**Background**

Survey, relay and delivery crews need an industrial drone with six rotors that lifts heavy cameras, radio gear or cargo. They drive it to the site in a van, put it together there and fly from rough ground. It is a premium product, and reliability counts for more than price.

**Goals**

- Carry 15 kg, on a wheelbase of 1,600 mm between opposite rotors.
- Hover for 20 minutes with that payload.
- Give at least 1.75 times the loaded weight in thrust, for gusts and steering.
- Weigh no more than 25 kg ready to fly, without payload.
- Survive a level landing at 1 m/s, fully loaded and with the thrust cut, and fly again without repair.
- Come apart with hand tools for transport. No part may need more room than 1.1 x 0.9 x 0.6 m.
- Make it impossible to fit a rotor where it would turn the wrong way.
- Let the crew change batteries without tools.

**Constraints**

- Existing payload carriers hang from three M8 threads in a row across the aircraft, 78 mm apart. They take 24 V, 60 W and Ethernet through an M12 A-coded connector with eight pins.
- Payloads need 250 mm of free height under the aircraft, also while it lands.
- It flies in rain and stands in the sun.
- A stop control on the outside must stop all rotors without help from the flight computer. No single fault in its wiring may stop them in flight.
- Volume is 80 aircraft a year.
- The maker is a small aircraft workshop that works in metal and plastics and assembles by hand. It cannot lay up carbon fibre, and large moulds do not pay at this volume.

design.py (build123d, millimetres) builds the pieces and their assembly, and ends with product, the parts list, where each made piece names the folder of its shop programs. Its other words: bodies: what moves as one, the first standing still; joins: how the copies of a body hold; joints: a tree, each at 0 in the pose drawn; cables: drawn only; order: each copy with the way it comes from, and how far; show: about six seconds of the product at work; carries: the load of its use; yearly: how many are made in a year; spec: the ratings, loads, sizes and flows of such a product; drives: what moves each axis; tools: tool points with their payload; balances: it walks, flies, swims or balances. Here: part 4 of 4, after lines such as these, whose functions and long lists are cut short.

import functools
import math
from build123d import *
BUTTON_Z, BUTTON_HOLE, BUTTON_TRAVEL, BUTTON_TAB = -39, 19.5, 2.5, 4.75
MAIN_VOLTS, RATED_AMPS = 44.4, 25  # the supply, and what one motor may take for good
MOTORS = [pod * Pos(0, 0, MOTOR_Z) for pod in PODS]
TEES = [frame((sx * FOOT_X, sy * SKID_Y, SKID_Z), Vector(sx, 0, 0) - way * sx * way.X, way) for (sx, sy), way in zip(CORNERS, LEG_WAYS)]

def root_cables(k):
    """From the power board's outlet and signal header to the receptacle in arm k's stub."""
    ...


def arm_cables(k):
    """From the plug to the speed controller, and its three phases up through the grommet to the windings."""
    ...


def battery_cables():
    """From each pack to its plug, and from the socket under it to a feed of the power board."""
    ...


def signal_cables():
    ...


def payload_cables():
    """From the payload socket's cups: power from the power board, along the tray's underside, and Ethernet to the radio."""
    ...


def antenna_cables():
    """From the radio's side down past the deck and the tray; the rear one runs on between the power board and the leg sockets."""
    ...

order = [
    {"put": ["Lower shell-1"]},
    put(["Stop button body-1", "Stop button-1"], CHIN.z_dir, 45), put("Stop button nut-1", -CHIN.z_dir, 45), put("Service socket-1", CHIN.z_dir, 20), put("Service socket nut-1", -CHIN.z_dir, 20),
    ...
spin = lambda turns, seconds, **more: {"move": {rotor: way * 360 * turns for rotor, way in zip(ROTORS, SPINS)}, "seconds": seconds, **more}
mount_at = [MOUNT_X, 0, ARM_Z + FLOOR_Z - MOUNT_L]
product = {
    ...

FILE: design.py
    # Main rail: two 12S packs side by side, 44.4 V (50.4 V full), 105 A in loaded hover and 325 A for seconds; each pack's fuse, battery plug, 8 AWG leads, QS8 feed; six shunts side by side on the power board, each with its own pair of sense tracks to one amplifier. The anti-spark battery plugs switch it, and nothing else lies in its way.
    # Each motor: three phase leads from the 80 A controller in its pod, which gets 54 A at most by two 12 AWG leads from an XT60 outlet with its own 80 A fuse, through the arm's plug.
    # 5 V rail: two fused converters on the power board, joined by diodes; 2 A by the link cable to the flight controller, and on to each satellite receiver through a switch of its own that limits it to 0.5 A.
    # 12 V rail: one fused converter; 1 A by the link cable to the flight controller, half for the radio and half, through a resetting fuse, for the button's lamp and the service socket.
    # 24 V rail: one fused converter; 2.5 A by a lead of its own to four pins of the payload socket. The other four carry Ethernet, with the payload's video and commands, to the radio.
    # Throttle signals: flight controller, its buffer, link cable, pull-downs on the power board, a twisted pair down each arm. The motors have no brakes or encoders.
    # The stop button's five-core lead goes to the flight controller. Pushed in, the button latches and opens its closed contact, which turns the throttle buffer off without the processor: all six drives stop.
    # On the ground a loose plug or broken lead does the same. In flight a hold bridges that contact, and only the button's other contact, in closing, breaks the hold: no single fault in the lead stops the rotors.
    # The button's ring is dark when the aircraft is dead, steady when it is powered and safe, and flashes when it is armed. The rotors are armed by radio, which has two antennas on coax leads.
    # Signal leads end in latching plugs and the controllers' leads in bullet plugs, each with slack for its cover or board to come out; they are drawn taut and bare-ended
    "cables": [*battery_cables(), *[lead for k in range(6) for lead in root_cables(k) + arm_cables(k)], *signal_cables(), *payload_cables(), *antenna_cables()],
    "order": order,
    "show": [spin(1, 1.5), spin(8, 3, steady=True), spin(9, 1), {"move": {"stop button": BUTTON_TRAVEL}, "seconds": 0.5}],
    "spec": {"grams": 20000, "volts": MAIN_VOLTS,
             "loads": [{"on": f"Motor web-{k + 1}", "newtons": 118, "way": [0, 0, 1], "at": list(MOTORS[k].position)} for k in (0, 1)]
             + [{"on": "Tee-1", "newtons": 770, "way": [0, 0, 1], "at": list(TEES[0].position)},  # each foot, in a loaded landing at 1 m/s with the thrust cut
                {"on": "Payload mount-1", "newtons": 1500, "way": [0, 0, -1], "at": mount_at}]},  # the payload, in that landing
}
